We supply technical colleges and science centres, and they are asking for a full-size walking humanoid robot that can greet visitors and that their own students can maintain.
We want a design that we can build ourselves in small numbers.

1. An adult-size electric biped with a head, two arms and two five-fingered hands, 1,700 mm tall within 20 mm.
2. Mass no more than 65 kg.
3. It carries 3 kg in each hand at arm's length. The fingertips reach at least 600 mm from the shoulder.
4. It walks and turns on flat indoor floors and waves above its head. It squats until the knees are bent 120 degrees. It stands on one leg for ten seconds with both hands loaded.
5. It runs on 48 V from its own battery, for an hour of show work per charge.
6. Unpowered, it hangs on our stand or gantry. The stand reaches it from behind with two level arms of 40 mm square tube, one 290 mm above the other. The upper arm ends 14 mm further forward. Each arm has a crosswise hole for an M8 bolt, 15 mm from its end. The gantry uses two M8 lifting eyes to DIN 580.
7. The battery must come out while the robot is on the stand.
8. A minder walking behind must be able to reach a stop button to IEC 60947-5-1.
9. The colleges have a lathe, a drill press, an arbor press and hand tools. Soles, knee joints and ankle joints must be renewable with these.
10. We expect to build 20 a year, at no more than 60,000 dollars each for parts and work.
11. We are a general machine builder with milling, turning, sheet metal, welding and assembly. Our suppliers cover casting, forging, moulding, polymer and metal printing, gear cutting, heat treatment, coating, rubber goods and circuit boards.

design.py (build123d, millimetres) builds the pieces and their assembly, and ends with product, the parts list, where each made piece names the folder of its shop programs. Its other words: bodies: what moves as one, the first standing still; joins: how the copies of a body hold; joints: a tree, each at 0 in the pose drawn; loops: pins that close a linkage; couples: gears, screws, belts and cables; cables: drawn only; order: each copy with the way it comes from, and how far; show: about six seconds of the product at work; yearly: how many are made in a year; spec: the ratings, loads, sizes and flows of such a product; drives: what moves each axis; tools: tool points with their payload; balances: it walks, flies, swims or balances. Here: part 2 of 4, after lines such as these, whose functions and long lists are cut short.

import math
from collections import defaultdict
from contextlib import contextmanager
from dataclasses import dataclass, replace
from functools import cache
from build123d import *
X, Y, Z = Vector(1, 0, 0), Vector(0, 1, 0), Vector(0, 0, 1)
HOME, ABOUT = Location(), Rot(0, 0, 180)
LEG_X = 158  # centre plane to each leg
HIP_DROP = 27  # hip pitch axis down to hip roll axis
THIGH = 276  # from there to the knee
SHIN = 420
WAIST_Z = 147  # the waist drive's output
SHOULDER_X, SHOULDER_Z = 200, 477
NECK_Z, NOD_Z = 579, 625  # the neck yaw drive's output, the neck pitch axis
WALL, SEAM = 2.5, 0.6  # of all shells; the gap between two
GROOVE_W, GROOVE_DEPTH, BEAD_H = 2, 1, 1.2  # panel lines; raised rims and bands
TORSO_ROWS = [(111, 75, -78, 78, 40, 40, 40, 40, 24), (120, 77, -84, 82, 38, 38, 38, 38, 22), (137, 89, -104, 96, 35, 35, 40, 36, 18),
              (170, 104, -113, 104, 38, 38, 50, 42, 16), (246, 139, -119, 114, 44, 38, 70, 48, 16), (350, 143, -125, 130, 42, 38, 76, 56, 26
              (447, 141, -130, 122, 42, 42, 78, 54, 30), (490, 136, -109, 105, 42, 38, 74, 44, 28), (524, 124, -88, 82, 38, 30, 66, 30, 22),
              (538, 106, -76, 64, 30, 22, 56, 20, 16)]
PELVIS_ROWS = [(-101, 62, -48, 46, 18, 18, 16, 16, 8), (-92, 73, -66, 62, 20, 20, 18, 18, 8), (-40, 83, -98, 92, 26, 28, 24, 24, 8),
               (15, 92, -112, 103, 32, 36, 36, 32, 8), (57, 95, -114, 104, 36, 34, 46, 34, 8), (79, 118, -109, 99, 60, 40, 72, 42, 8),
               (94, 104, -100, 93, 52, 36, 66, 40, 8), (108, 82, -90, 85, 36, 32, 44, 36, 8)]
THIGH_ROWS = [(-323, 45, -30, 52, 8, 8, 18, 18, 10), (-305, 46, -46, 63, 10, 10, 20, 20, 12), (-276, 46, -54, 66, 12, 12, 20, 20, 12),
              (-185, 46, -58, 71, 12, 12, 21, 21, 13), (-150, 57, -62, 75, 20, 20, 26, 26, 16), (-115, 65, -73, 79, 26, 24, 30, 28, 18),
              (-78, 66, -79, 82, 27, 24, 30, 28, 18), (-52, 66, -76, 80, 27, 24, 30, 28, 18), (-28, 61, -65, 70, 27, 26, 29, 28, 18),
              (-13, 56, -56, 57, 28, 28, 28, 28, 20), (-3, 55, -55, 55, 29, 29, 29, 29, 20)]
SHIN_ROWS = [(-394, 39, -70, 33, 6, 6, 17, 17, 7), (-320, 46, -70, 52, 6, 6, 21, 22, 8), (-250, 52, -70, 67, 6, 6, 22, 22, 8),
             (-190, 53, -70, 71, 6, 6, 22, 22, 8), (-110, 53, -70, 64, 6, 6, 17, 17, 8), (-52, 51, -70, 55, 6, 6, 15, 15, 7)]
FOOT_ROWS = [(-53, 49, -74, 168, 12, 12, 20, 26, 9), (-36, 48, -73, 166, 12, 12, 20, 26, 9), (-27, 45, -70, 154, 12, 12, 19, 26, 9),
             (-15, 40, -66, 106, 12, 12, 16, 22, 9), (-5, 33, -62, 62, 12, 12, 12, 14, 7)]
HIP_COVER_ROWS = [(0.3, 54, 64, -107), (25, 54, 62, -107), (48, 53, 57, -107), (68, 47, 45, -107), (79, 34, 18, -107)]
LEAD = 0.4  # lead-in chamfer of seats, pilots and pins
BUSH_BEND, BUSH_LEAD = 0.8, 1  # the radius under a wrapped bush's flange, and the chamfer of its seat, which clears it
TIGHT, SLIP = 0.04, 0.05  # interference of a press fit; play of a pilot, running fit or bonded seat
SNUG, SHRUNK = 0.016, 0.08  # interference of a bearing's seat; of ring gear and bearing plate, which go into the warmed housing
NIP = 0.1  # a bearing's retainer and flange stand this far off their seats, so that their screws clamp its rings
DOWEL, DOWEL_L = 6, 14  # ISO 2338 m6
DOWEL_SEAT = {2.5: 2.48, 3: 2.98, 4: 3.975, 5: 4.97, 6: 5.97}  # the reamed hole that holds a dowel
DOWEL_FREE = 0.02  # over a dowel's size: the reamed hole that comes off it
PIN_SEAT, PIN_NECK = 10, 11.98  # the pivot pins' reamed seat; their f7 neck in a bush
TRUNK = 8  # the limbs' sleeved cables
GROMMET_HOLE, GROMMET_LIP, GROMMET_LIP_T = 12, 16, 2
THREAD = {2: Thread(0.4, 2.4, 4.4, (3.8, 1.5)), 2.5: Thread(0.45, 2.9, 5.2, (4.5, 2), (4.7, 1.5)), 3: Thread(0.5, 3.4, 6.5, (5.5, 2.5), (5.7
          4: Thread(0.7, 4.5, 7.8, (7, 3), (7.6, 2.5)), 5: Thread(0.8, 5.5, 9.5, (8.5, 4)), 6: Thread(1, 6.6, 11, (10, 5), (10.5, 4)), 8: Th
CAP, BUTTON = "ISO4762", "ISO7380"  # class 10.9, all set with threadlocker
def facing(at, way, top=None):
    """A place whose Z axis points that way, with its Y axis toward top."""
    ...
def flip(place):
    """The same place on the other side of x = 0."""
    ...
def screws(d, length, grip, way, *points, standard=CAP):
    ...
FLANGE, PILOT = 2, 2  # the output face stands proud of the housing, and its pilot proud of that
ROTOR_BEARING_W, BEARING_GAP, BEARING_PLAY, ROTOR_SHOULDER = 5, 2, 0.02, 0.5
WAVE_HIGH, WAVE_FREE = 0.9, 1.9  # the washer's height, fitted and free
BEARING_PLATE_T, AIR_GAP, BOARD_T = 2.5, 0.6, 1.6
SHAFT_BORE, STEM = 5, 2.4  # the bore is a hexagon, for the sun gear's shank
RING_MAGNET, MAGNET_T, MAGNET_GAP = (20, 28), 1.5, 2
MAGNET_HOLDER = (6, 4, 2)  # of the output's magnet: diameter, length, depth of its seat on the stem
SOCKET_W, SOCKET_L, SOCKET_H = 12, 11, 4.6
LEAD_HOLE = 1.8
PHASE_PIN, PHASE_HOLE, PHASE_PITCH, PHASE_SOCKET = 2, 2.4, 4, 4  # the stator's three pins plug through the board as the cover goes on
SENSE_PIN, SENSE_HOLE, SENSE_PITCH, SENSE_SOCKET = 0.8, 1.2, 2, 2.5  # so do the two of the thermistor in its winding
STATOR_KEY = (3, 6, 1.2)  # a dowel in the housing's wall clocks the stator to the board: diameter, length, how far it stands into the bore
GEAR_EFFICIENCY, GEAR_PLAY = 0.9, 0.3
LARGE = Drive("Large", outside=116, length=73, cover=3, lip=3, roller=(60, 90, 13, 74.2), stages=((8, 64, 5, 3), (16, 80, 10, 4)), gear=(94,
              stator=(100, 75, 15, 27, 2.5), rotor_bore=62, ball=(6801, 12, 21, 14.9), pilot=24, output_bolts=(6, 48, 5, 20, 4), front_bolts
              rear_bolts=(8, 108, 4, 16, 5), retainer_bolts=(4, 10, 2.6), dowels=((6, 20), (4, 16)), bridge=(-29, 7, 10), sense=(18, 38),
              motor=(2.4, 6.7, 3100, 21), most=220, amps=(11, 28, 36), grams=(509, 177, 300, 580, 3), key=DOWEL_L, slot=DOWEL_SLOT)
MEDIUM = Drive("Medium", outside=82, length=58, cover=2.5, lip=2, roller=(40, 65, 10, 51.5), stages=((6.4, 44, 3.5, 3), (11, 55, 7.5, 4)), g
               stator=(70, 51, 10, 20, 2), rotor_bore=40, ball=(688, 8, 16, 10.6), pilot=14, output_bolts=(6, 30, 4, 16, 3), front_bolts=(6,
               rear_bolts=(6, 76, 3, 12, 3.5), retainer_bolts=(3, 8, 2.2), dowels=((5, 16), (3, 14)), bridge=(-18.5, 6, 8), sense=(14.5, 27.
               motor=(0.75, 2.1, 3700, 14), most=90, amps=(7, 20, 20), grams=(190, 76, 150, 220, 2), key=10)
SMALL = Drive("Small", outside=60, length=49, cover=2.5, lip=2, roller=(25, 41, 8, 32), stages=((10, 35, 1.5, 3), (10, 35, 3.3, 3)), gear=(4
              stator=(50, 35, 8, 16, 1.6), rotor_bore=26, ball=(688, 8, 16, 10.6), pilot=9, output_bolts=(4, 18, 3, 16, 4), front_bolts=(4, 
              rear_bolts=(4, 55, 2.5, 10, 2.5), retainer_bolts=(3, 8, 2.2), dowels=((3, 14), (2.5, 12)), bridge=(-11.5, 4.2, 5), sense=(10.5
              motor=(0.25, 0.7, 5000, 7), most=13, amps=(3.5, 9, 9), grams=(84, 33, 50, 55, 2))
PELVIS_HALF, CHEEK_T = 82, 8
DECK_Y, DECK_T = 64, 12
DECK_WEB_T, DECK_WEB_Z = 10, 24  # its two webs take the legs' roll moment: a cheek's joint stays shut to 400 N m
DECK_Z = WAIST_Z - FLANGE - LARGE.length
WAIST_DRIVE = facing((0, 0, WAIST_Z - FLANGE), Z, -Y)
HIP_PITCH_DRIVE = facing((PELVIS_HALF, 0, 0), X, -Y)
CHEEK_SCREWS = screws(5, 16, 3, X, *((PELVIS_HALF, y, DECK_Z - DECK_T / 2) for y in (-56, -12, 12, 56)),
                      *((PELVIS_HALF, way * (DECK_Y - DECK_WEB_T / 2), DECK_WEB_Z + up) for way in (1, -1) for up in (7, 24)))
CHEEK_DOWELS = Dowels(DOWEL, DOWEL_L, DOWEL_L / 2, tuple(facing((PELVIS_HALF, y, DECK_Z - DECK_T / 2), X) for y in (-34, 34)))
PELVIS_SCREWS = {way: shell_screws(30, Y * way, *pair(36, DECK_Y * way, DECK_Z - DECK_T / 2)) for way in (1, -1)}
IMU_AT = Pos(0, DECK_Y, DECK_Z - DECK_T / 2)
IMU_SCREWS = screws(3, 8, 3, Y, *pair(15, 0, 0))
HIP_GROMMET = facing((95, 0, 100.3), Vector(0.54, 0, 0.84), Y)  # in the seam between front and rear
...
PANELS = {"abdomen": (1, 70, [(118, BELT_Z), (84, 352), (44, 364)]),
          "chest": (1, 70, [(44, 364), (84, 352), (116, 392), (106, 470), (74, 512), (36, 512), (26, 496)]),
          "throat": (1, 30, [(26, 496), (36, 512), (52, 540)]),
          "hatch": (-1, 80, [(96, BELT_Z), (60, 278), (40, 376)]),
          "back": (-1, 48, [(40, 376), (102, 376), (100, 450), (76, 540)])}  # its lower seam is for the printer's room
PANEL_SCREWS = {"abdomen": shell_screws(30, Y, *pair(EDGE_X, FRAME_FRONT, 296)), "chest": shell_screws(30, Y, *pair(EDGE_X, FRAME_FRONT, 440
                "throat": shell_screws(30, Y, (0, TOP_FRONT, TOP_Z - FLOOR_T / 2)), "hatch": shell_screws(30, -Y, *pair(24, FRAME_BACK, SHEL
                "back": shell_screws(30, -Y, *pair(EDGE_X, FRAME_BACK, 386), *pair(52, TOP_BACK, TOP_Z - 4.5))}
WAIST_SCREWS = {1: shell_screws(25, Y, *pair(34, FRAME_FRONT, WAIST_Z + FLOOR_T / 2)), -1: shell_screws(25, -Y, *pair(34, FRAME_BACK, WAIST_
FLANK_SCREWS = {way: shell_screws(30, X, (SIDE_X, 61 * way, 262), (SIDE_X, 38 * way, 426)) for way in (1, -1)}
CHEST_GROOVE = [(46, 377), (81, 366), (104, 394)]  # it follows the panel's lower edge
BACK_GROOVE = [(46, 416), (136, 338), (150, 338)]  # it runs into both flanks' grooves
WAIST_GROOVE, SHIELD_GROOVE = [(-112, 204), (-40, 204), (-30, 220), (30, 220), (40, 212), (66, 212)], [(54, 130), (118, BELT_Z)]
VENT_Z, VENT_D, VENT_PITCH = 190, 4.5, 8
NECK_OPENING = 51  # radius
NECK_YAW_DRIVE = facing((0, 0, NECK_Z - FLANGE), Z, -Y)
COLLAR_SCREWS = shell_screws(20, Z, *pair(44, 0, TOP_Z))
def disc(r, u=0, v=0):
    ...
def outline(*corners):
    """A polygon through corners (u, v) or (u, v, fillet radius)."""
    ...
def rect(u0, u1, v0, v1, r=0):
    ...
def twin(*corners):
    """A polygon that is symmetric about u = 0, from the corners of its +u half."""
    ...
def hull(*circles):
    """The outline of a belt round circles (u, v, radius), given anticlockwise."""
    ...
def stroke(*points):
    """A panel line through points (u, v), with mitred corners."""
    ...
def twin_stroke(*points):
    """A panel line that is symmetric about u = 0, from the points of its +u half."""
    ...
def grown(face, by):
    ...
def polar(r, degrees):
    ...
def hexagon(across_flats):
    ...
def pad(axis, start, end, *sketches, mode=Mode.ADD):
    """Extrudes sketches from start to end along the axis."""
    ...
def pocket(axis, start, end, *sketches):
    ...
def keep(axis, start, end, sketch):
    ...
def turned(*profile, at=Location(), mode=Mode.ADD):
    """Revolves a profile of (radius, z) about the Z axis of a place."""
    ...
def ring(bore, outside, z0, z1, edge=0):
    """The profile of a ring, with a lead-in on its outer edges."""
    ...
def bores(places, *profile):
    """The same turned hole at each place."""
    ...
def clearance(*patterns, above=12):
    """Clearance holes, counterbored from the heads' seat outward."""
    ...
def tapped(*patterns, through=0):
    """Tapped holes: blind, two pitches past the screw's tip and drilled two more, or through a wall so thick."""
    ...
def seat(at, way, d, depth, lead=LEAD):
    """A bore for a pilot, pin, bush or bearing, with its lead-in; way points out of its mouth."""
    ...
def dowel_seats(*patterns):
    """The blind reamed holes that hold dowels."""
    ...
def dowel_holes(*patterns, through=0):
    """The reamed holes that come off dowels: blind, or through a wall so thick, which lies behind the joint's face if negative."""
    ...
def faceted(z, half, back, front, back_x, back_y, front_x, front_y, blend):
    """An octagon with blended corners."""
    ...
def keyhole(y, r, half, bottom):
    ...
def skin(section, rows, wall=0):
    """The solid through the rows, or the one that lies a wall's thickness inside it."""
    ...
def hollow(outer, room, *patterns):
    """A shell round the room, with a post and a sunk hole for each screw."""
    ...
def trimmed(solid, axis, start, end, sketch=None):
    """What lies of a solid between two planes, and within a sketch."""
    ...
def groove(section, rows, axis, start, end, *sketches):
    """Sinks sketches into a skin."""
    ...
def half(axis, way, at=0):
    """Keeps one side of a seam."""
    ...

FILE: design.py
def screw_holes(pattern):
    return [disc(THREAD[pattern.d].clear / 2, p.position.X, p.position.Y) for p in pattern.places]


def make_bearing_retainer(s):
    r, opening, roller, back = s.outside / 2, s.annulus / 2, (s.roller[1] + SLIP) / 2, s.face_z + NIP
    with BuildPart() as part:
        turned((opening, 0), (r - LEAD, 0), (r, -LEAD), (r, back), (roller + LEAD, back), (roller, back + LEAD), (roller, -s.lip), (opening, -s.lip))
        pocket(Z, back, 0, *screw_holes(s.front))
        clearance(s.retainer)
        dowel_holes(s.front_dowels, through=s.face_z)
    return part.part


def make_drive_cover(s):
    r, pilot, room, top = s.outside / 2, s.stator[0] / 2 - SLIP, s.board_room / 2, s.board_z - BOARD_T
    with BuildPart() as part:
        turned((0, -s.length), (r - LEAD, -s.length), (r, LEAD - s.length), (r, s.cover_z), (pilot, s.cover_z), (pilot, top - LEAD), (pilot - LEAD, top),
               (room, top), (room, s.cover_z), (0, s.cover_z))
        pocket(Z, -s.length, s.cover_z, *screw_holes(s.rear))
        dowel_holes(s.rear_dowels, through=-s.cover)
        tapped(s.board_screws)
        pocket(Z, s.cover_z, top, rect(-s.rim_x, s.rim_x, -r, r))  # clears the sockets and their copper: the rim bears on bare laminate only
    return part.part


def make_output_flange(s):
    pilot, spigot, back = (s.pilot - SLIP) / 2, (s.roller[0] + SNUG) / 2, s.face_z + NIP
    with BuildPart() as part:
        turned((0, FLANGE + PILOT), (pilot - LEAD, FLANGE + PILOT), (pilot, FLANGE + PILOT - LEAD), (pilot, FLANGE), (s.flange_r, FLANGE),
               (s.flange_r, -s.lip), (spigot, -s.lip), (spigot, back + LEAD), (spigot - LEAD, back), (0, back))
        pocket(Z, back, FLANGE, *screw_holes(s.output))
        dowel_holes(s.output_dowels, through=s.face_z - FLANGE)
    return part.part


def make_bearing_plate(s):
    r, bore, nose = (s.plate_d + SHRUNK) / 2, (s.ball[2] + BEARING_PLAY) / 2, s.gear[2] / 2
    back, under = s.gear_z - BEARING_PLATE_T, s.nose_z - BEARING_PLATE_T
    cup, wall = ([(nose + 0.2, s.nose_z), (nose + 0.2, s.gear_z)], [(nose + 2, back), (nose + 2, under)]) if nose else ([], [])
    with BuildPart() as part:
        turned((bore + LEAD, s.nose_z), *cup, (r - LEAD, s.gear_z), (r, s.gear_z - LEAD), (r, back), *wall, (bore + 3, under), (bore + 3, s.hub_z), (bore + LEAD, s.hub_z),
               (bore, s.hub_z + LEAD), (bore, s.spacer_z), (bore - 1, s.spacer_z), (bore - 1, s.wave_z), (bore, s.wave_z), (bore, s.nose_z - LEAD))
    return part.part


def make_rotor_shaft(s):
    journal, hub, face = (s.ball[1] + SNUG / 2) / 2, (s.rotor_bore - SLIP) / 2, s.hub_z - ROTOR_SHOULDER
    stub, step, back = (RING_MAGNET[0] - SLIP) / 2, s.magnet_z + MAGNET_T, s.rotor_z - 1
    neck = [(RING_MAGNET[1] / 2, back), (RING_MAGNET[1] / 2, step)] if back > step else []
    room, floor = MAGNET_HOLDER[0] / 2 + 1, s.magnet_z + MAGNET_HOLDER[1] + 0.5
    with BuildPart() as part:
        turned((0, s.nose_z), (journal - 0.3, s.nose_z), (journal, s.nose_z - 0.3), (journal, s.hub_z), (journal + 1.2, s.hub_z), (journal + 1.2, face),
               (hub - LEAD, face), (hub, face - LEAD), (hub, s.rotor_z), (hub + 2, s.rotor_z), (hub + 2, back), *neck, (stub, step),
               (stub, s.magnet_z + LEAD), (stub - LEAD, s.magnet_z), (room, s.magnet_z), (room, floor), (0, floor))
        turned(*ring(s.clip.groove, s.ball[2], *s.clip_z), mode=Mode.SUBTRACT)
        pocket(Z, s.magnet_z, s.nose_z, hexagon(SHAFT_BORE))
    return part.part


def make_circlip(clip):
    r, (lug, wide, hole, gap) = clip.groove / 2, clip.lug
    x = (gap + wide) / 2
    y = -math.sqrt((r + lug - hole) ** 2 - x ** 2)
    with BuildPart() as part:
        pad(Z, -clip.thick, 0, disc(r + 0.8 * clip.back, 0, 0.2 * clip.back))
        pad(Z, -clip.thick, 0, rect(-gap / 2 - wide, gap / 2 + wide, -2 * r, 0) & disc(r + lug))
        pocket(Z, -clip.thick, 0, disc(r), disc(hole / 2, x, y), disc(hole / 2, -x, y))
        pocket(Z, -clip.thick, 0, rect(-gap / 2, gap / 2, -2 * r, 0))
    return part.part


def make_wave_washer(outside, bore, thick):
    wave = (WAVE_HIGH - thick) / 2
    rims = [Edge.make_spline([(*polar(d / 2, a), wave + polar(wave, 3 * a)[0]) for a in range(0, 360, 10)], periodic=True) for d in (bore, outside)]
    with BuildPart() as part:
        extrude(Face.make_surface_from_curves(*rims), amount=thick, dir=Z)
    return part.part


def make_stator(s):
    r, bore, top, low = s.stator[0] / 2, s.stator[1] / 2, s.stack_z, s.stack_z - s.stator[2]
    inner, outer, flank = bore + 1.3, r - s.stator[4], (STATOR_KEY[0] + SLIP) / 2
    with BuildPart() as part:
        turned((bore, low), (inner, low), (inner, low - s.winding), (outer, low - s.winding), (outer, low), (r, low), (r, top), (outer, top),
               (outer, top + s.winding), (inner, top + s.winding), (inner, top), (bore, top))
        for x, y in s.phase_pins:
            turned(*ring(0, PHASE_PIN, s.board_z - BOARD_T - PHASE_SOCKET + 0.5, low, 0.6), at=Pos(x, y))
        for x, y in s.sense_pins:
            turned(*ring(0, SENSE_PIN, s.board_z - BOARD_T - SENSE_SOCKET + 0.5, low, 0.25), at=Pos(x, y))
        pocket(Y, -r, STATOR_KEY[2] + 0.2 - r, twin((flank, low), (flank, top - 1), (flank + 1, top)))  # keyway with a flared mouth
    return part.part


def make_ring(bore, outside, z0, z1, edge=0):
    """Any plain ring or pin: rotor, magnet, spacer, washer, dowel."""
    with BuildPart() as part:
        turned(*ring(bore, outside, z0, z1, edge))
    return part.part


def make_ring_gear(s):
    flank, first = (DOWEL + DOWEL_FREE) / 2, s.stages[0][1]
    with BuildPart() as part:
        turned(*ring(s.annulus, s.gear[0], s.gear_z, s.web_z, LEAD))
        if nose := s.gear[2] / 2:
            step, end = s.stage_z[0] - GEAR_PLAY, s.nose_z + GEAR_PLAY
            turned((first / 2, step), (s.annulus / 2, step), (s.annulus / 2, s.gear_z), (nose, s.gear_z), (nose, end + LEAD), (nose - LEAD, end), (first / 2, end))
        for way in (1, -1) if s.key else ():  # keyways with flared mouths, which slide over the housing's dowels
            pocket(Y, way * (s.key_r - 0.2), way * s.outside, twin((flank, s.gear_z), (flank, s.web_z - 1), (flank + 1, s.web_z)))
    return part.part


def make_roller_ring(s, way):
    # the outer (1) or inner (-1) ring of the crossed roller bearing; the rollers are one ridge on the inner
    rim, track, middle, h = s.roller[way > 0] / 2, s.roller[3] / 2 + way * 0.12, s.roller_z + s.roller[2] / 2, s.roller[2] / 4
    with BuildPart() as part:
        turned((rim - way * LEAD, s.roller_z), (rim, s.roller_z + LEAD), (rim, -s.lip - LEAD), (rim - way * LEAD, -s.lip), (track, -s.lip),
               (track, middle + h), (track + h, middle), (track, middle - h), (track, s.roller_z))
    return part.part


def planets(sun, annulus, _, count):
    return [disc((annulus - sun) / 4 - GEAR_PLAY, *polar((annulus + sun) / 4, 15 + a)) for a in range(0, 360, 360 // count)]


def make_planet_carrier(s):
    # the gears are plain discs, and the first stage's carrier with the second sun is drawn in one with the output's
    front, back = s.stage_z
    end = s.magnet_z + MAGNET_HOLDER[1] - MAGNET_HOLDER[2]
    with BuildPart() as part:
        turned((0, s.face_z), (s.roller[0] / 2 - LEAD, s.face_z), (s.roller[0] / 2, s.face_z - LEAD), (s.roller[0] / 2, s.roller_z), (s.flange_r, s.roller_z),
               (s.flange_r, s.web_z), (STEM / 2, s.web_z), (STEM / 2, end), (0, end))
        pad(Z, s.web_z, front, disc(s.stages[1][0] / 2), *planets(*s.stages[1]))
        pad(Z, front, back, disc(0.4 * s.stages[0][1]))
        pad(Z, back, s.nose_z + GEAR_PLAY, *planets(*s.stages[0]))
        pocket(Z, 0, s.roller_z - 1.2, *(disc(s.output.d / 2, p.position.X, p.position.Y) for p in s.output.places))
        dowel_seats(s.output_dowels)
    return part.part


def make_sun_gear(s):
    with BuildPart() as part:
        pad(Z, s.nose_z, s.stage_z[1] - 0.1, disc(s.stages[0][0] / 2))
        pad(Z, s.hub_z, s.nose_z, hexagon(SHAFT_BORE - SLIP))
        pocket(Z, s.hub_z, s.roller_z, disc(STEM / 2 + 0.3))
    return part.part


def make_drive_socket():
    with BuildPart() as part:
        pad(Z, -SOCKET_H, 0, rect(-SOCKET_W / 2, SOCKET_W / 2, 0, SOCKET_L))
        pocket(Y, SOCKET_L - 3, SOCKET_L, twin((4, -3.9), (5.2, -2.7), (5.2, -0.7)))  # keyed mouth
    return part.part


def make_motor_socket():
    with BuildPart() as part:
        pad(Z, -PHASE_SOCKET, 0, rect(-SOCKET_W / 2, SOCKET_W / 2, -PHASE_SOCKET / 2, PHASE_SOCKET / 2))
        for k in (-1, 0, 1):
            seat((PHASE_PITCH * k, 0, 0), Z, PHASE_PIN, PHASE_SOCKET)
    return part.part


def make_thermistor_socket():
    with BuildPart() as part:
        pad(Z, -SENSE_SOCKET, 0, rect(-SENSE_PITCH, SENSE_PITCH, -SENSE_PITCH / 2, SENSE_PITCH / 2))
        for way in (-1, 1):
            seat((way * SENSE_PITCH / 2, 0, 0), Z, SENSE_PIN, SENSE_SOCKET)
    return part.part


def make_output_magnet():
    d, length, deep = MAGNET_HOLDER
    with BuildPart() as part:
        turned(*ring(0, d, 0, length))
        seat((0, 0, length), Z, STEM + SLIP, deep)
    return part.part


def make_gap_pad(s):
    """Leads the bridge's heat into the cover; it is drawn as thick as it is pressed."""
    y, pitch, width = s.bridge
    with BuildPart() as part:
        pad(Z, s.cover_z, s.board_z - BOARD_T, rect(-3 * pitch, 3 * pitch, y - width / 2, y + width / 2))
    return part.part


def make_taper_ring(bore, outside, width, track, way):
    """The cup (1) of a taper roller bearing, or its cone with the rollers (-1), whose back is z = 0."""
    r, bore, outside = track / 2, bore / 2, outside / 2
    cup = [(r + 0.1, 3), (outside - LEAD, 3), (outside, 3 + LEAD), (outside, width - LEAD), (outside - LEAD, width), (r - 2.9, width)]
    cone = [(bore, 0), (bore + 5, 0), (r, 3), (r - 3, width), (bore, width)]
    with BuildPart() as part:
        turned(*(cup if way > 0 else cone))
    return part.part


def make_bearing_ring(bore, outside, width, inner, way):
    """The outer (1) or inner (-1) ring of a ball bearing."""
    with BuildPart() as part:
        turned(*(ring(inner + 0.2, outside, 0, width, 0.3) if way > 0 else ring(bore, inner, 0, width)))
    return part.part


def make_bush(bore, outside, length, flange):
    r, end = (bore + 0.03) / 2, 1 - length  # as pressed into an H7 bore
    with BuildPart() as part:
        turned((r, 1, BUSH_BEND + 1), (flange / 2, 1), (flange / 2, 0), (outside / 2, 0, BUSH_BEND), (outside / 2, end + 0.6), (outside / 2 - 0.2, end), (r, end))
    return part.part


def make_nut(d, across_flats, z0, z1):
    with BuildPart() as part:
        pad(Z, z0, z1, hexagon(across_flats))
        pocket(Z, z0, z1, disc(d / 2))
    return part.part


def make_screw(standard, d, length):
    (head, key), high = (THREAD[d].cap, d) if standard == CAP else (THREAD[d].button, 0.55 * d)
    crown = [(head / 2, 0.9 * high), (head / 2 - 0.1 * d, high)] if standard == CAP else [(head / 2, 0.15 * high), (0.45 * head, 0.42 * high), (0.62 * key, high)]
    with BuildPart() as part:
        turned((0, -length), (d / 2, -length), (d / 2, 0), (head / 2, 0), *crown, (0, high))
        pocket(Z, 0.4 * high, high, hexagon(key))
    return part.part


def on_output(s, place, depth=PILOT + 1, through=0):
    """A link's pilot bore, screw holes and dowel holes on a drive's output."""
    clearance(s.output.moved(place), above=30)
    dowel_holes(s.output_dowels.moved(place), through=through)
    seat((place * Pos(0, 0, FLANGE)).position, -Plane(place).z_dir, s.pilot, depth)


# ---- Pelvis

def make_pelvis_deck():
    with BuildPart() as part:
        pad(Z, DECK_Z - DECK_T, DECK_Z, rect(-PELVIS_HALF, PELVIS_HALF, -DECK_Y, DECK_Y))
        pad(Z, DECK_WEB_Z, DECK_Z, *(rect(-PELVIS_HALF, PELVIS_HALF, y, y + DECK_WEB_T) for y in (-DECK_Y, DECK_Y - DECK_WEB_T)))
        pocket(Z, 0, DECK_Z, disc(42))
        clearance(LARGE.rear.moved(WAIST_DRIVE))
        tapped(CHEEK_SCREWS, CHEEK_SCREWS.opposite, *PELVIS_SCREWS.values(), IMU_SCREWS.moved(IMU_AT))
        dowel_seats(CHEEK_DOWELS, CHEEK_DOWELS.opposite)
        dowel_holes(LARGE.rear_dowels.moved(WAIST_DRIVE), through=DECK_T)
    return part.part


def cheek_outline():
    corners = [(DECK_Y - 2, z, 4) for z in (DECK_WEB_Z + 3, DECK_Z - 4)]
    return hull((0, 0, CAGE_R), *corners, *((-y, z, r) for y, z, r in reversed(corners)))


def make_pelvis_cheek():
    dowels = LARGE.front_dowels.moved(HIP_PITCH_DRIVE)
    with BuildPart() as part:
        pad(X, PELVIS_HALF, PELVIS_HALF + CHEEK_T, cheek_outline())
        pocket(X, PELVIS_HALF, PELVIS_HALF + CHEEK_T, disc(LARGE.flange_r + 2))
        clearance(LARGE.front.moved(HIP_PITCH_DRIVE), CHEEK_SCREWS)
        dowel_holes(CHEEK_DOWELS, dowels, dowels.opposite.moved(ABOUT), through=CHEEK_T)  # a pair for each side of the robot
    return part.part


def make_inertial_sensor():
    with BuildPart() as part:
        pad(Y, 0, 3, rect(-19, 19, -11, 11, 3))
        pad(Y, 3, 11, rect(-11, 11, -11, 11, 2))
        clearance(IMU_SCREWS)
    return part.part


def make_grommet():
    bore, waist, lip = TRUNK / 2, GROMMET_HOLE / 2, GROMMET_LIP / 2
    low, high = -WALL - GROMMET_LIP_T, GROMMET_LIP_T
    with BuildPart() as part:
        turned((bore, low), (waist, low), (lip, -WALL - 0.5), (lip, -WALL), (waist, -WALL), (waist, 0), (lip, 0), (lip, high, 1.5), (bore, high))
        pocket(Z, low, high, rect(-0.1, 0.1, 0, lip))  # it opens here to go round the finished cable
    return part.part


def grommet_seat(at):
    """A hole in a flat of the wall's thickness."""
    hole, flat = GROMMET_HOLE / 2, GROMMET_LIP / 2 + 0.5
    turned(*ring(0, 2 * flat + 3, -WALL - 1, 1), at=at)
    bores([at], (0, -WALL - 4), (flat, -WALL - 4), (flat, -WALL), (hole, -WALL), (hole, 0), (flat, 0), (flat, 4), (0, 4))


@cache
def pelvis_shell(way):
    with BuildPart() as part:
        hollow(skin(faceted, PELVIS_ROWS), trimmed(skin(faceted, PELVIS_ROWS, WALL), Z, PELVIS_ROWS[0][0] + WALL, PELVIS_ROWS[-1][0] - WALL), PELVIS_SCREWS[way])
        grommet_seat(HIP_GROMMET)
        grommet_seat(flip(HIP_GROMMET))
        half(Y, way)
        pocket(Z, DECK_Z + 10, WAIST_Z, disc(73))
        if way > 0:
            groove(faceted, PELVIS_ROWS, Y, 76, 120, twin_stroke(*PELVIS_GROOVE))
        pocket(X, -LEG_X, LEG_X, disc(HIP_OPENING))
        pocket(Z, PELVIS_JOINT, DECK_Z, disc(HIP_LAND_R, HIP_LAND_X), disc(HIP_LAND_R, -HIP_LAND_X))
        pocket(X, -PELVIS_HALF - CHEEK_T - SEAM, PELVIS_HALF + CHEEK_T + SEAM, grown(cheek_outline(), SEAM))
    return part.part


def make_pelvis_shell(way, level):
    with BuildPart() as part:
        add(pelvis_shell(way))
        keep(Z, PELVIS_JOINT, level * WAIST_Z, rect(-LEG_X, LEG_X, -LEG_X, LEG_X))
    return part.part


# ---- Hip

def cage_bars():
    return [(x, z - HIP_DROP) for x, z in (polar(BAR_CIRCLE, a) for a in BAR_ANGLES)]


def cage_outline():
    return hull((0, -HIP_DROP, CAGE_R), *((*bar, BAR_COLLAR / 2) for bar in cage_bars()), (36, HIP_ROOF_Z - 6, 6), (HIP_WALL_X, HIP_ROOF_Z, 0), (HIP_WALL_X, -46, 0))


def cage_screws():
    return screws(4, 12, 3.5, -Y, *((x, CAGE_Y - LARGE.length, z) for x, z in ((HIP_WALL_X + 6, HIP_ROOF_Z - 6), (30, HIP_ROOF_Z - 5.5))))


def make_hip_bracket():
    inside = HIP_WALL_X + CAGE_T
    with BuildPart() as part:
        pad(Y, CAGE_Y, CAGE_Y + CAGE_T, cage_outline())
        pad(Y, CAGE_Y - LARGE.length, CAGE_Y, outline((HIP_WALL_X, -38), (inside, -38), (inside, HIP_ROOF_Z - CAGE_T, 12), (14, HIP_ROOF_Z - CAGE_T, 20),
                                                      (36, HIP_ROOF_Z - 14, 2), (36, HIP_ROOF_Z), (HIP_WALL_X, HIP_ROOF_Z)))
        pad(X, HIP_PITCH_OUTPUT.position.X + FLANGE, HIP_WALL_X, disc(LARGE.flange_r))
        pocket(Y, CAGE_Y, CAGE_Y + CAGE_T, disc(LARGE.flange_r + 2, 0, -HIP_DROP), *(disc(BAR_PIN / 2, *bar) for bar in cage_bars()))
        seat(HIP_PITCH_OUTPUT.position + X * FLANGE, -X, LARGE.pilot, 15)
        clearance(HIP_PITCH_SCREWS, above=15)
        clearance(LARGE.front.moved(HIP_ROLL_DRIVE))
        tapped(cage_screws())
        dowel_holes(LARGE.output_dowels.moved(HIP_PITCH_OUTPUT))
        dowel_holes(LARGE.front_dowels.moved(HIP_ROLL_DRIVE), through=CAGE_T)
    return part.part


def make_cage_plate():
    back, stub = CAGE_Y - LARGE.length, (IDLER[0] + SNUG / 2) / 2
    with BuildPart() as part:
        pad(Y, back - CAGE_T, back, cage_outline())
        turned((0, -1), (IDLER[3] / 2, -1), (IDLER[3] / 2, 0), (stub, 0), (stub, IDLER[2] - LEAD), (stub - LEAD, IDLER[2]), (0, IDLER[2]),
               at=facing((0, IDLER_Y, -HIP_DROP), -Y))
        pocket(Y, back - CAGE_T, back, *(disc(BAR_PIN / 2, *bar) for bar in cage_bars()),
               *(disc(12, x, z - HIP_DROP) for x, z in (polar(32, a) for a in range(0, 360, 60))))
        clearance(LARGE.rear.moved(HIP_ROLL_DRIVE), cage_screws())
    return part.part


def make_cage_bar():
    pin = BAR_PIN / 2 - 0.05
    with BuildPart() as part:
        turned((0, -6), (pin - LEAD, -6), (pin, LEAD - 6), (pin, 0), (BAR_D / 2, 0), (BAR_D / 2, LARGE.length), (pin, LARGE.length),
               (pin, LARGE.length + 6 - LEAD), (pin - LEAD, LARGE.length + 6), (0, LARGE.length + 6))
    return part.part


def make_hip_fork_base():
    with BuildPart() as part:
        pad(Z, FORK_Z, FORK_Z + FORK_T, twin((FORK_HALF, -FORK_Y), (56, -28, 10), (56, 28, 10), (FORK_HALF, FORK_Y)))
        pocket(Z, FORK_Z, 0, disc(38))
        clearance(LARGE.rear.moved(HIP_YAW_DRIVE))
        dowel_holes(LARGE.rear_dowels.moved(HIP_YAW_DRIVE), through=FORK_T)
        tapped(FORK_SCREWS, FORK_SCREWS.moved(Rot(0, 0, 180)))
    return part.part


def fork_cheek():
    corner = FORK_Z - FORK_LIP + 3
    pad(Y, FORK_Y - FORK_GROOVE, FORK_Y + CHEEK_T, hull((0, 0, FORK_HALF), (3 - FORK_HALF, corner, 3), (FORK_HALF - 3, corner, 3)))
    pocket(Y, 0, FORK_Y, rect(-FORK_Y, FORK_Y, FORK_Z - SLIP, FORK_Z + FORK_T))
    clearance(FORK_SCREWS)
    tapped(HIP_COVER_SCREWS, through=CHEEK_T + FORK_GROOVE)


def make_hip_drive_cheek():
    with BuildPart() as part:
        fork_cheek()
        pad(Y, CAGE_Y + FLANGE, FORK_Y, disc(LARGE.flange_r))
        pocket(Y, CAGE_Y + FLANGE + LARGE.output.grip, FORK_Y + CHEEK_T, disc(30))
        on_output(LARGE, HIP_ROLL_OUTPUT, 5)
    return part.part


def make_hip_idler_cheek():
    with BuildPart() as part:
        fork_cheek()
        pad(Y, -IDLER_Y, FORK_Y, disc(22))
        pocket(Y, 0, FORK_Y + CHEEK_T, disc(IDLER[1] / 2 - 2))
        seat((0, -IDLER_Y, 0), -Y, IDLER[1] + IDLER_PLAY, IDLER[2] + IDLER_FLOAT)
    return part.part


def make_hip_cover():
    side = outline(*HIP_COVER_SIDE)
    room = trimmed(trimmed(skin(keyhole, HIP_COVER_ROWS, WALL), Y, 0, HIP_COVER_ROWS[-1][0] - WALL), X, -99, 99, grown(side, -WALL))
    with BuildPart() as part:
        hollow(trimmed(skin(keyhole, HIP_COVER_ROWS), X, -99, 99, side), room, HIP_COVER_SCREWS)
        pad(Y, HIP_COVER_ROWS[-1][0] - WALL + 0.2, HIP_COVER_ROWS[-1][0] + BEAD_H, hull(*HIP_COVER_BOSS))
        groove(keyhole, HIP_COVER_ROWS, X, -99, 99, stroke((5, HIP_COVER_BAND), (66, HIP_COVER_BAND)))
        pocket(X, -99, 99, rect(-47, 47, FORK_Z + FORK_T - 1, 99, 4))  # the cage shows between the covers
        pocket(X, -99, 99, rect(-10, 10, FORK_Z - 14, 0, 4))  # for the yaw drive's plug
    return part.part


# ---- Thigh and knee

def make_thigh_crown():
    with BuildPart() as part:
        pad(Z, -CROWN_T, 0, rect(-THIGH_HALF, THIGH_HALF, -36, 36))
        pad(X, KNEE_DRIVE_X - CHEEK_T, KNEE_DRIVE_X, hull((0, KNEE_DRIVE_Z, CAGE_R), (36, -CROWN_T, 0), (-36, -CROWN_T, 0)))
        pocket(X, -THIGH_HALF, 0, disc(LARGE.flange_r + 2, 0, KNEE_DRIVE_Z))
        clearance(LARGE.front.moved(KNEE_DRIVE))
        on_output(LARGE, HIP_YAW_OUTPUT)
        tapped(CROWN_SCREWS, CROWN_SCREWS.opposite)
        seats = replace(CROWN_DOWELS, length=DOWEL_L + 3)  # they open into two counterbores
        dowel_seats(seats, seats.opposite)
        dowel_holes(LARGE.front_dowels.moved(KNEE_DRIVE), through=CHEEK_T)
    return part.part


def make_thigh_plate(inner):
    hoop, bore = (0, KNEE_DRIVE_Z, 67), CRANK_WINDOW_R if inner else LARGE.outside / 2 + 0.3
    with BuildPart() as part:
        pad(X, THIGH_HALF, THIGH_FACE, hull((0, -THIGH, 26), hoop, (24, -8.5, 6), (-24, -8.5, 6), hoop))
        pocket(X, THIGH_HALF, THIGH_FACE, disc(bore, 0, KNEE_DRIVE_Z), outline((-32, -156, 9), (-17, -240, 9), (8, -240, 9), (10, -196, 20), (32, -156, 9)))
        dowel_holes(CROWN_DOWELS, through=THIGH_PLATE_T)
        seat((THIGH_FACE, 0, -THIGH), X, KNEE_BEARING[0], THIGH_PLATE_T)
        clearance(CROWN_SCREWS, STOP_SCREWS)
        tapped(THIGH_SCREWS, through=THIGH_PLATE_T)
    return part.part


def make_knee_stop():
    with BuildPart() as part:
        pad(X, -THIGH_HALF, THIGH_HALF, outline(*KNEE_STOP))
        tapped(STOP_SCREWS, STOP_SCREWS.opposite, KNEE_GUARD_SCREWS)
    return part.part

def make_knee_crank():
    r, end = LINK_JOURNAL / 2, CRANK_FACE + LINK_NECK
    with BuildPart() as part:
        pad(Z, FLANGE, CHEEK_T + 1, disc(31))
        pad(Z, CHEEK_T + 1, CRANK_FACE, hull((0, 0, 31), (0, KNEE_CRANK, 13)))
        on_output(LARGE, HOME, CRANK_FACE)
        turned((0, CRANK_FACE - 1), (r + 1, CRANK_FACE - 1), (r + 1, CRANK_FACE), (r, CRANK_FACE, LINK_ROOT), (r, end - LEAD), (r - LEAD, end), (0, end), at=Pos(0, KNEE_CRANK))
        dowel_seats(LINK_PLUG)
    return part.part


def make_knee_link():
    with BuildPart() as part:  # bowed round the knee shaft
        pad(X, -KNEE_LINK_T / 2, KNEE_LINK_T / 2, outline(*LINK_SIDE))
        for z in (0, -KNEE_LINK):
            seat((KNEE_LINK_T / 2, 0, z), X, LINK_BUSH[1], KNEE_LINK_T, BUSH_LEAD)
    return part.part


def pin_shank(depth, seat_d=PIN_SEAT, neck=PIN_NECK, tight=TIGHT):
    """A pin's profile, from its pressed end to the shoulder that it stops on."""
    r = (seat_d + tight) / 2
    return (0, -depth), (r - LEAD, -depth), (r, LEAD - depth), (r, 0), (neck / 2, 0)


def make_link_pin():
    r, head, top = LINK_JOURNAL / 2, LINK_HEAD / 2, LINK_NECK + LINK_HEAD_T
    with BuildPart() as part:
        turned(*pin_shank(LINK_PIN_DEPTH, LINK_PIN_SEAT, LINK_JOURNAL), (r, LINK_NECK - 0.6), (r + 0.6, LINK_NECK), (head, LINK_NECK), (head, top), (0, top))
    return part.part


def make_link_plug():
    with BuildPart() as part:
        turned(*pin_shank(LINK_PLUG.length, DOWEL_SEAT[LINK_PLUG.d], LINK_HEAD), (LINK_HEAD / 2, LINK_HEAD_T), (0, LINK_HEAD_T))
    return part.part


def make_knee_sleeve():
    """Keeps the knee bearings' outer rings apart."""
    end = SHIN_HALF - KNEE_BEARING[2]
    with BuildPart() as part:
        turned(*ring(KNEE_BEARING[1] - 7, KNEE_BEARING[1] - SNUG - SLIP, -end, end, LEAD))
    return part.part


def make_knee_shaft():
    r, thread, head, (relief, start, end) = KNEE_SHAFT_D / 2, KNEE_BEARING[0] / 2, KNEE_HEAD_D / 2, KNEE_RELIEF
    back, tip = -KNEE_SHAFT_ENDS[-1], KNEE_SHAFT_ENDS[1]
    with BuildPart() as part:
        turned((0, back), (head - LEAD, back), (head, back + LEAD), (head, -THIGH_FACE), (r, -THIGH_FACE), (r, start), (relief / 2, start), (relief / 2, end),
               (thread, end), (thread, tip - 2 * LEAD), (thread - 2 * LEAD, tip), (0, tip), at=facing((0, 0, 0), X))
        for way in (1, -1):
            pocket(X, back, -THIGH_FACE, rect(way * KNEE_FLATS / 2, way * KNEE_HEAD_D, -head, head))
        tapped(KNEE_CAP_SCREWS[1], KNEE_CAP_SCREWS[-1].opposite)
    return part.part


def make_knee_spacer():
    return make_ring(*KNEE_SPACER, 0, THIGH_HALF - SHIN_HALF)


def make_knee_cone_sleeve():
    end = SHIN_HALF - KNEE_BEARING[2]
    return make_ring(*KNEE_SPACER, -end, end)


def make_knee_nut():
    bore, r = KNEE_BEARING[0] / 2, KNEE_NUT_D / 2
    with BuildPart() as part:
        turned((bore, 0), (r - 3, 0), (r, 1.5), (r, KNEE_NUT_T - 1.7), (r - 2, KNEE_NUT_T - 1.7), (r - 2, KNEE_NUT_T), (bore, KNEE_NUT_T))
        pocket(Z, 0, KNEE_NUT_T, *(Rot(0, 0, a) * rect(r - 1.9, r + 1, -2, 2) for a in range(0, 360, 90)))
    return part.part


@cache
def thigh_shell():
    with BuildPart() as part:
        hollow(skin(faceted, THIGH_ROWS), skin(faceted, THIGH_ROWS, WALL), THIGH_SCREWS, KNEE_GUARD_SCREWS)
        pocket(Y, -99, 0, rect(-THIGH_HALF - 1, THIGH_HALF + 1, -340, 84 - THIGH, 6))  # the hollow of the knee
    return part.part


def make_thigh_shell(window):
    """The outer half shows the drive's cover, the inner its crank through a window."""
    bore = THIGH_WINDOW_R - 3 if window else LARGE.outside / 2 + 0.6
    with BuildPart() as part:
        add(thigh_shell())
        half(X, 1)
        pocket(Y, 20, 99, grown(twin(*KNEE_GUARD), SEAM) & rect(-36, 36, -340, 0))
        pocket(Z, -340, KNEE_GUARD[1][1] + SEAM, rect(-99, 99, -99, 99))
        turned((bore, 50.5), (67, 50.5), (62, THIGH_RIM_X), (bore, THIGH_RIM_X), at=facing((0, 0, KNEE_DRIVE_Z), X, Z))
        pocket(X, 45, 80, disc(bore, 0, KNEE_DRIVE_Z))
        pocket(X, 30, 80, disc(KNEE_NUT_D / 2 + 1.5, 0, -THIGH))
        groove(faceted, THIGH_ROWS, X, 30, 80, *(stroke(*((way * y, z - THIGH) for y, z in KNEE_GROOVE)) for way in (1, -1)))
        if window:
            pocket(X, THIGH_RIM_X - 2, 80, disc(THIGH_WINDOW_R + 0.5, 0, KNEE_DRIVE_Z))
        else:
            pocket(X, 44, 81, rect(-9.5, 9.5, -25, -6, 3))  # cable way
    return part.part


def make_knee_guard():
    with BuildPart() as part:
        add(thigh_shell())
        keep(Y, 20, 99, twin(*KNEE_GUARD))
    return part.part


def make_knee_cap(outer):
    (rim, crown), way = KNEE_CAP_X, 1 if outer else -1
    boss = KNEE_SHAFT_ENDS[way]
    with BuildPart() as part:
        turned((0, boss), (8, boss), (8, crown - WALL), (35, crown - WALL), (KNEE_CAP_R - WALL, rim + 4), (KNEE_CAP_R - WALL, rim), (KNEE_CAP_R, rim),
               (KNEE_CAP_R, rim + 6, 3), (37, crown - 1), (36, crown), (0, crown), at=facing((0, 0, 0), X))
        if outer:
            pad(X, rim, rim + 4, twin((20, 41), (13, 72, 4)))
        clearance(KNEE_CAP_SCREWS[way])
    return part.part


# ---- Shin, ankle and foot

def drive_bores():
    return [disc(MEDIUM.outside / 2, ANKLE_DRIVE_Y, z) for z in ANKLE_DRIVE_Z.values()]


def make_shin_frame():
    with BuildPart() as part:
        pad(X, -LUG_FACE, LUG_FACE, outline(*SHIN_SIDE))
        keep(Y, -99, 99, twin(*SHIN_BACK))
        pocket(Y, -99, 99, twin(*SHIN_ARCH), twin(*SHIN_WINDOW))
        pocket(X, -LUG_FACE, LUG_FACE, *drive_bores(), disc(LINK_PIN_SEAT / 2, *KNEE_PIN))
        dowel_holes(ANKLE_KEYS, ANKLE_KEYS.opposite, through=12)
        for way in (1, -1):
            seat((way * SHIN_HALF, 0, 0), X * way, KNEE_BEARING[1] - SNUG, SHIN_HALF)  # one bore for both bearings
            seat((way * (CROSS_HALF + 1), 0, -SHIN), -X * way, ANKLE_BUSH[1], LUG_T, BUSH_LEAD)
            tapped(SHIN_SCREWS[way], SHIN_SCREWS[way].opposite)
        tapped(CLAMP_SCREWS)
    return part.part


def make_shin_clamp():
    with BuildPart() as part:
        pad(X, -CLAMP_HALF, CLAMP_HALF, outline(*CLAMP_SIDE))
        pocket(X, -CLAMP_HALF, CLAMP_HALF, *drive_bores())
        clearance(CLAMP_SCREWS, above=30)
    return part.part


def make_shin_cover(way):
    with BuildPart() as part:
        hollow(skin(faceted, SHIN_ROWS), skin(faceted, SHIN_ROWS, WALL), SHIN_SCREWS[way], SHIN_SCREWS[way].opposite)
        keep(X, -99, 99, outline(*SHIN_COVER_EDGE))
        half(Z, way, SHIN_SEAM)
        groove(faceted, SHIN_ROWS, X, -99, 99, stroke(*SHIN_GROOVES[way]))
    return part.part


def make_shin_pad(way):
    with BuildPart() as part:
        add(skin(faceted, SHIN_ROWS).moved(Pos(0, 1.8, 0)))
        keep(Y, 0, 99, twin(*SHIN_PADS[way]))
        add(skin(faceted, SHIN_ROWS).moved(Pos(0, 0.1, 0)), mode=Mode.SUBTRACT)
    return part.part


def make_ankle_crank():
    face, boss = FLANGE + ANKLE_CRANK_T, CRANK_SCREW.length - BALL_W
    with BuildPart() as part:
        pad(Z, FLANGE, face, hull((0, 0, 22), (0, ANKLE_CRANK, BALL_BOSS)))
        pad(Z, face - boss, FLANGE, disc(BALL_BOSS, 0, ANKLE_CRANK))
        on_output(MEDIUM, Location(), ANKLE_CRANK_T)
        tapped(CRANK_SCREW, through=boss)
    return part.part


def rod_centres(way):
    return math.hypot(CRANK_BALL_X - HEEL_BALL[0], ANKLE_DRIVE_Y, SHIN + ANKLE_DRIVE_Z[way])


def make_ankle_rod(way):
    with BuildPart() as part:
        turned(*ring(0, ROD_D, -round(rod_centres(way) - 2 * ROD_START), 0, 0.5))
    return part.part


def make_rod_end():
    with BuildPart() as part:
        pad(X, -4, 4, disc(12))
        turned((0, -10.5), (3.7, -10.5), (6.2, -18), (6.2, -ROD_END_L), (0, -ROD_END_L))
        pad(Z, -ROD_END_L, 5 - ROD_END_L, hexagon(13))
        pocket(Z, -ROD_END_L, ROD_END_THREAD - ROD_END_L, disc(ROD_D / 2))
        Sphere(BALL_D / 2 + 0.05, rotation=(0, 90, 0), mode=Mode.SUBTRACT)
    return part.part


def make_rod_end_ball():
    with BuildPart() as part:
        Sphere(BALL_D / 2, rotation=(0, 90, 0))
        pad(X, -BALL_W / 2, BALL_W / 2, disc(5.4))
        pocket(X, -BALL_D, BALL_D, disc(HEEL_SCREW.d / 2))
    return part.part


def make_ankle_cross():
    with BuildPart() as part:
        pad(Z, -CROSS_TOP, CROSS_TOP, grown(twin((CROSS_TOP, -CROSS_HALF), (CROSS_HALF, -CROSS_TOP), (CROSS_HALF, CROSS_TOP), (CROSS_TOP, CROSS_HALF)), -SLIP))
        for way, d in ((X, PIN_SEAT), (-X, PIN_SEAT), (Y, ANKLE_BUSH[0]), (-Y, ANKLE_BUSH[0])):
            seat(way * (CROSS_HALF - SLIP), way, d, CROSS_HALF - SLIP)
    return part.part


def make_ankle_pitch_pin():
    neck = ANKLE_BUSH[2]
    with BuildPart() as part:
        turned(*pin_shank(ANKLE_PIN_DEPTH, tight=ANKLE_PIN_TIGHT), (PIN_NECK / 2, neck - LEAD), (PIN_NECK / 2 - LEAD, neck), (0, neck))
        pocket(Z, -ANKLE_PIN_DEPTH, neck, disc((PITCH_PULLER.d - THREAD[PITCH_PULLER.d].pitch) / 2))
        tapped(PITCH_PULLER, through=PITCH_PULLER.length)
    return part.part


def make_ankle_roll_pin():
    with BuildPart() as part:
        turned(*ring(0, PIN_NECK, -2 * LUG_FACE, 0, LEAD))
        pocket(X, -PIN_NECK, PIN_NECK, disc(THREAD[ANKLE_TIE.d].clear / 2, 0, -LUG_FACE))
        tapped(ROLL_PULLER)
    return part.part


def make_tie_nut():
    with BuildPart() as part:
        pad(Z, 0, 3.2, hexagon(7))
        turned((0, 3.2), (3.3, 3.2), (2.8, 5), (0, 5))
        pocket(Z, 0, 5, disc(ANKLE_TIE.d / 2))
    return part.part


def make_foot_yoke():
    with BuildPart() as part:
        pad(Z, YOKE_Z, -31, twin(*YOKE_PLAN))
        pad(Z, -31, -12, twin(*YOKE_PLAN) & rect(-50, 50, -80, -44))
        pad(Z, -12, HEEL_BALL[2] + BALL_BOSS, rect(BALL_W / 2 - HEEL_BALL[0], HEEL_BALL[0] - BALL_W / 2, HEEL_BALL[1] - BALL_BOSS, HEEL_BALL[1] + BALL_BOSS, 1.5))
        for way in (1, -1):
            pad(Z, -31, 12, rect(-13, 13, way * (CROSS_HALF + 1), way * LUG_FACE, 1.5))
            seat(Y * way * (CROSS_HALF + 1), -Y * way, ANKLE_BUSH[1], LUG_T, BUSH_LEAD)
        tapped(YOKE_SCREWS, HEEL_SCREW, HEEL_SCREW.opposite)
    return part.part


def make_foot_plate():
    with BuildPart() as part:
        pad(Z, YOKE_Z - FOOT_PLATE_T, YOKE_Z, grown(twin(*FOOT_PLAN), -7))
        pocket(Z, YOKE_Z - FOOT_PLATE_T, YOKE_Z, rect(-22, 22, 122, 150, 12))
        clearance(YOKE_SCREWS)
        tapped(FOOT_SCREWS, through=FOOT_PLATE_T)
    return part.part


def make_sole():
    with BuildPart() as part:
        pad(Z, 0, SOLE_T, twin(*FOOT_PLAN))
        pocket(Z, 0, SOLE_T, *(disc(5, p.position.X, p.position.Y) for p in YOKE_SCREWS.places))  # a worn sole comes off with its plate
    return part.part


def make_foot_cover():
    side = outline((-90, FOOT_HEM_Z), (180, FOOT_HEM_Z), (180, 5), (50, 5), (24, -28, 12), (-90, -28))
    with BuildPart() as part:
        hollow(trimmed(skin(faceted, FOOT_ROWS), X, -99, 99, side), trimmed(skin(faceted, FOOT_ROWS, WALL), X, -99, 99, side).moved(Pos(0, 0, -WALL)), FOOT_SCREWS)
        extrude(part.faces().filter_by(Plane.XY).sort_by(Axis.Z)[0], amount=FOOT_HEM, dir=-Z)
        pocket(Z, YOKE_Z, 0, grown(twin(*YOKE_PLAN), 0.6))
    return part.part


def make_toe_pad():
    with BuildPart() as part:
        add(skin(faceted, FOOT_ROWS).moved(Pos(0, 0, 1.8)))
        keep(Z, -35, 5, twin((20, 74, 6), (22, 146, 8)))
        add(skin(faceted, FOOT_ROWS).moved(Pos(0, 0, 0.1)), mode=Mode.SUBTRACT)
    return part.part


# ---- Torso

def make_torso_floor():
    with BuildPart() as part:
        pad(Z, WAIST_Z, WAIST_Z + FLOOR_T, rect(-FRAME_HALF, FRAME_HALF, FRAME_BACK, FRAME_FRONT, 3))
        pocket(Z, WAIST_Z, WAIST_Z + FLOOR_T, rect(-40, 40, -70, -44, 11))
        on_output(LARGE, WAIST_DRIVE, FLOOR_T)
        tapped(FLOOR_SCREWS, FLOOR_SCREWS.opposite, *WAIST_SCREWS.values())
    return part.part


def make_torso_side():
    through = FLOOR_SCREWS, SHELF_SCREWS, TOP_SCREWS, SHOULDER_SCREWS, *(MOUNT_SCREWS.moved(at) for at in STAND_MOUNTS)
    with BuildPart() as part:
        pad(X, FRAME_HALF, SIDE_X, outline(*SIDE_OUTLINE))
        pocket(X, FRAME_HALF, SIDE_X, *(rect(*window) for window in SIDE_WINDOWS), disc(28, 0, SHOULDER_Z))
        pocket(X, FRAME_HALF, SIDE_X, rect(LIFTING_Y - LIFTING_R - 4, LIFTING_Y + LIFTING_R + 4, TOP_Z - FLOOR_T - 0.5, NECK_Z, 1.6))  # for the lifting ear
        clearance(*through)
        dowel_holes(MEDIUM.rear_dowels.moved(SHOULDER_PITCH_DRIVE), through=SIDE_T)
        tapped(COMPUTER_SCREWS, *FLANK_SCREWS.values(), through=SIDE_T)
        tapped(BATTERY_SCREWS, *(PANEL_SCREWS[name] for name in ("abdomen", "chest", "back")))
    return part.part


def make_torso_shelf():
    with BuildPart() as part:
        pad(Z, SHELF_Z, SHELF_TOP, twin((FRAME_HALF, FRAME_BACK, 3), (FRAME_HALF, FRAME_FRONT, 3), (22, FRAME_FRONT, 12), (22, SHELF_FRONT, 3)))
        pocket(Z, SHELF_Z, SHELF_TOP, rect(-36, 36, -8, 56, 12), rect(-18, 18, -78, -58, 8))
        tapped(POWER_BOARD_SCREWS.moved(POWER_BOARD_AT), CONTACTOR_SCREWS.moved(CONTACTOR_AT), RESISTOR_SCREWS.moved(RESISTOR_AT), through=FLOOR_T)
        tapped(SHELF_SCREWS, SHELF_SCREWS.opposite, PANEL_SCREWS["hatch"], CAMERA_PLATE_SCREWS)
    return part.part


def make_camera_plate():
    with BuildPart() as part:
        pad(Y, SHELF_FRONT, SHELF_FRONT + CAMERA_PLATE_T, rect(-29, 29, SHELF_Z - 21, SHELF_TOP, 4))
        clearance(CAMERA_PLATE_SCREWS, CAMERA_SCREWS.moved(CHEST_CAMERA))
    return part.part


def make_torso_top():
    edge = [(FRAME_HALF, LIFTING_R, 3.5), (LIFTING_X + LIFTING_R, LIFTING_R, LIFTING_R - 0.5)]
    ear = [(x, LIFTING_Y - y, r) for x, y, r in edge] + [(x, LIFTING_Y + y, r) for x, y, r in reversed(edge)]
    with BuildPart() as part:
        pad(Z, TOP_Z - FLOOR_T, TOP_Z, twin((FRAME_HALF, TOP_BACK, 3), *ear, (FRAME_HALF, TOP_FRONT, 3)))
        pad(Z, TOP_Z, LIFTING_Z, disc(LIFTING_R - 1, LIFTING_X, LIFTING_Y), disc(LIFTING_R - 1, -LIFTING_X, LIFTING_Y))
        pocket(Z, 0, TOP_Z, disc(18), rect(-16, 16, -50, -32, 8))
        clearance(SMALL.rear.moved(NECK_YAW_DRIVE))
        dowel_holes(SMALL.rear_dowels.moved(NECK_YAW_DRIVE), through=FLOOR_T)
        tapped(COLLAR_SCREWS, through=FLOOR_T)
        tapped(LIFTING_THREADS, through=LIFTING_Z - TOP_Z + FLOOR_T)
        tapped(TOP_SCREWS, TOP_SCREWS.opposite, PANEL_SCREWS["throat"], PANEL_SCREWS["back"])
    return part.part


def make_stand_mount():
    jaw = STAND_TUBE / 2 + 0.4
    with BuildPart() as part:
        pad(Z, -MOUNT_H / 2, MOUNT_H / 2, twin((jaw, 6.5 - MOUNT_SEAT, 6.5), (jaw, -MOUNT_OUT, 2), (MOUNT_HALF, -MOUNT_OUT, 4), (MOUNT_HALF, 0, 6.5), (FRAME_HALF, 0), (FRAME_HALF, MOUNT_BAR)))
        pocket(Z, -MOUNT_H, MOUNT_H, rect(-26, 26, 16 - MOUNT_SEAT, 2, 11))
        tapped(MOUNT_SCREWS, MOUNT_SCREWS.opposite)
        pocket(X, -MOUNT_HALF, MOUNT_HALF, disc(THREAD[8].clear / 2, 11 - MOUNT_OUT, 0))
    return part.part


def make_battery():
    back, front, bottom, top = BATTERY
    with BuildPart() as part:
        pad(Z, bottom, top, rect(BATTERY_PLAY - FRAME_HALF, FRAME_HALF - BATTERY_PLAY, back, front, 4))
        pad(Y, back - 10, back, rect(-12, 12, 314, 326, 2), rect(-10, 10, 258, 266, 2))  # keyed sockets: the output; switch and charger
        pad(Y, front, front + BATTERY_SCREWS.grip, *(rect(-EDGE_X - 5, EDGE_X + 5, p.position.Z - 8, p.position.Z + 8, 4) for p in BATTERY_SCREWS.places[::2]))
        pad(Z, 246, 258, twin((46, front), (46, front + 24, 8)) - twin((40, front), (40, front + 18, 4)))  # handle
        clearance(BATTERY_SCREWS)
    return part.part


def make_brake_resistor():
    with BuildPart() as part:
        pad(Y, -25, 25, twin((8, 0), (8, 16, 4)))
        pad(Y, -35, 35, disc(1.5, 0, 8))
        pad(Z, 0, RESISTOR_SCREWS.grip, rect(0, 14.5, 14, 25), rect(-14.5, 0, -25, -14))
        clearance(RESISTOR_SCREWS, above=20)
    return part.part


def make_computer():
    bottom, top = COMPUTER_Z
    with BuildPart() as part:
        pad(X, SIDE_X, SIDE_X + 3, rect(-COMPUTER_HALF, COMPUTER_HALF, bottom - 11, top + 11, 3))
        pad(X, SIDE_X + 3, SIDE_X + COMPUTER_T, rect(-COMPUTER_HALF, COMPUTER_HALF, bottom, top))
        pocket(Z, bottom, top, *(rect(SIDE_X + 12, SIDE_X + 40, y - 2, y + 2) for y in range(-9, 10, 6)))  # air ways through its heat sink
        clearance(COMPUTER_SCREWS)
        tapped(FAN_SCREWS.moved(FAN_AT), through=8)
    return part.part


def make_fan():
    with BuildPart() as part:
        pad(Z, -10, 0, rect(-20, 20, -20, 20, 3))
        pocket(Z, -10, 0, disc(18.5))
        pad(Z, -9, 0, disc(9))
        for a in (0, 60, 120):
            pad(Z, -2, 0, Rot(0, 0, a) * rect(-19, 19, -1, 1))
        clearance(FAN_SCREWS)
    return part.part


def make_contactor():
    with BuildPart() as part:
        pad(Z, 0, 3, rect(-31, 31, -9, 9, 6))
        pad(Z, 0, 46, disc(19))
        pad(Z, 46, 54, disc(3, 9), disc(3, -9))
        clearance(CONTACTOR_SCREWS)
    return part.part


def make_power_board():
    with BuildPart() as part:
        pad(Z, 0, BOARD_T, rect(-POWER_BOARD[0] / 2, POWER_BOARD[0] / 2, -POWER_BOARD[1] / 2, POWER_BOARD[1] / 2))
        pocket(Z, 0, BOARD_T, *(disc(1.6, p.position.X, p.position.Y) for p in POWER_BOARD_SCREWS.places))
    return part.part


def make_driver_board(s):
    with BuildPart() as part:
        pad(Z, 0, BOARD_T, disc(s.board_d / 2))
        pocket(Z, 0, BOARD_T, disc(1.1, s.board_hole_x), disc(1.1, -s.board_hole_x), *(disc(LEAD_HOLE / 2, *p) for p in s.socket_pins[:2]),
               *(disc(PHASE_HOLE / 2, *p) for p in s.phase_pins), *(disc(SENSE_HOLE / 2, -x, y) for x, y in s.sense_pins))
    return part.part


def make_depth_camera():
    with BuildPart() as part:
        pad(Y, 0, CAMERA_H, rect(-CAMERA_W / 2, CAMERA_W / 2, -CAMERA_H / 2, CAMERA_H / 2, 12))
        pocket(Y, CAMERA_H - 1, CAMERA_H, *(disc(4.5, x) for x in (-25, -8, 8, 25)))
        tapped(CAMERA_SCREWS, through=5)
    return part.part


def make_stop_button():
    with BuildPart() as part:
        turned((0, 11), (9, 11), (9, 20), (20, 20), (20, 33, 3), (12, 39, 8), (0, 39))
    return part.part


def make_stop_collar():
    with BuildPart() as part:
        turned((0, 11), (14.75, 11), (14.75, 0), (11, 0), (11, -13), (0, -13))
    return part.part


def make_stop_nut():
    with BuildPart() as part:
        turned(*ring(22, 29, -SOLD_FOR_T - 6, -SOLD_FOR_T))
        pocket(Z, -SOLD_FOR_T - 6, 0, *(disc(1.45, *polar(14.5, a)) for a in range(0, 360, 30)))
    return part.part


def make_stop_contacts():
    with BuildPart() as part:
        pad(Z, -19, -13, rect(-14.75, 14.75, -14.75, 14.75, 2))
        pad(Z, -47, -19, rect(-10, 10, -19, 19))
    return part.part


def make_main_switch():
    with BuildPart() as part:
        turned((0, 2.3), (6, 2.3), (6, 2), (8, 2), (9, 1), (9, 0), (8, 0), (8, -15), (7.3, -15), (7.3, -26), (0, -26))
        pad(Z, -33, -26, *(rect(x - 0.25, x + 0.25, -1.4, 1.4) for x in (-4, 0, 4)))
    return part.part


def make_charge_socket():
    with BuildPart() as part:
        turned((0, 0), (1.05, 0), (1.05, -7), (2.85, -7), (2.85, 2), (5, 2), (5, 0), (4, 0), (4, -8), (3.25, -8), (3.25, -13), (0, -13))
    return part.part


def fitting_seat(at, hole, flat):
    """A sunk flat with a hole, on a boss behind the shell."""
    r = flat / 2
    add(Solid.make_cylinder(r + WALL, 40, Plane(at * Pos(0, 0, -FITTING_T))) & skin(faceted, TORSO_ROWS, WALL / 2))
    bores([at], (0, -FITTING_T), (hole / 2, -FITTING_T), (hole / 2, 0), (r, 0), (r, 40), (0, 40))

@cache
def torso_shell():
    flanks = [p for screw in FLANK_SCREWS.values() for p in (screw, screw.opposite)]
    with BuildPart() as part:
        hollow(skin(faceted, TORSO_ROWS), trimmed(skin(faceted, TORSO_ROWS, WALL), Z, 0, TORSO_ROWS[-1][0] - WALL), *PANEL_SCREWS.values(), *WAIST_SCREWS.values(), *flanks)
        pocket(Z, TOP_Z + 2, NECK_Z, disc(NECK_OPENING), *(disc(LIFTING_R + 1, p.position.X, p.position.Y) for p in LIFTING_THREADS.places))
        pocket(Y, -150, -60, *(rect(-MOUNT_HALF - 1, MOUNT_HALF + 1, at.position.Z - MOUNT_H / 2 - 1, at.position.Z + MOUNT_H / 2 + 1, 1) for at in STAND_MOUNTS))
    return part.part


def make_torso_panel(name):
    way, start, edge = PANELS[name]
    with BuildPart() as part:
        add(torso_shell())
        keep(Y, way * start, way * 150, grown(twin(*edge), -SEAM / 2))
        if name == "abdomen":
            z = CHEST_CAMERA.position.Z
            pocket(Y, 100, 150, rect(-CAMERA_W / 2, CAMERA_W / 2, z - 10, z + 10, 9), *(rect(-32, 32, z - drop, z - drop + 2) for drop in (32, 42, 88)))
        if name == "chest":
            groove(faceted, TORSO_ROWS, Y, start, 150, twin_stroke(*CHEST_GROOVE))
        if name == "back":
            fitting_seat(STOP_BUTTON, *STOP_SEAT)
            groove(faceted, TORSO_ROWS, Y, -150, -62, twin_stroke(*BACK_GROOVE))
        if name == "hatch":
            fitting_seat(MAIN_SWITCH, *SWITCH_SEAT)
            fitting_seat(CHARGE_SOCKET, *CHARGE_SEAT)
    return part.part


def make_waist_shell(way):
    vents = [polar(VENT_PITCH * k, (a + 0.5) * 60 / k + 90) for k in (1, 2, 3) for a in range(6 * k)]
    with BuildPart() as part:
        add(torso_shell())
        half(Z, -1, BELT_Z)
        half(Y, way)
        pocket(X, -LEG_X, LEG_X, *(disc(VENT_D / 2, y, z + VENT_Z) for y, z in vents if y * way > 0))
        for side in (1, -1):
            groove(faceted, TORSO_ROWS, X, side * 84, side * LEG_X, stroke(*WAIST_GROOVE))
        if way > 0:
            groove(faceted, TORSO_ROWS, Y, 40, 150, twin_stroke(*SHIELD_GROOVE))
    return part.part
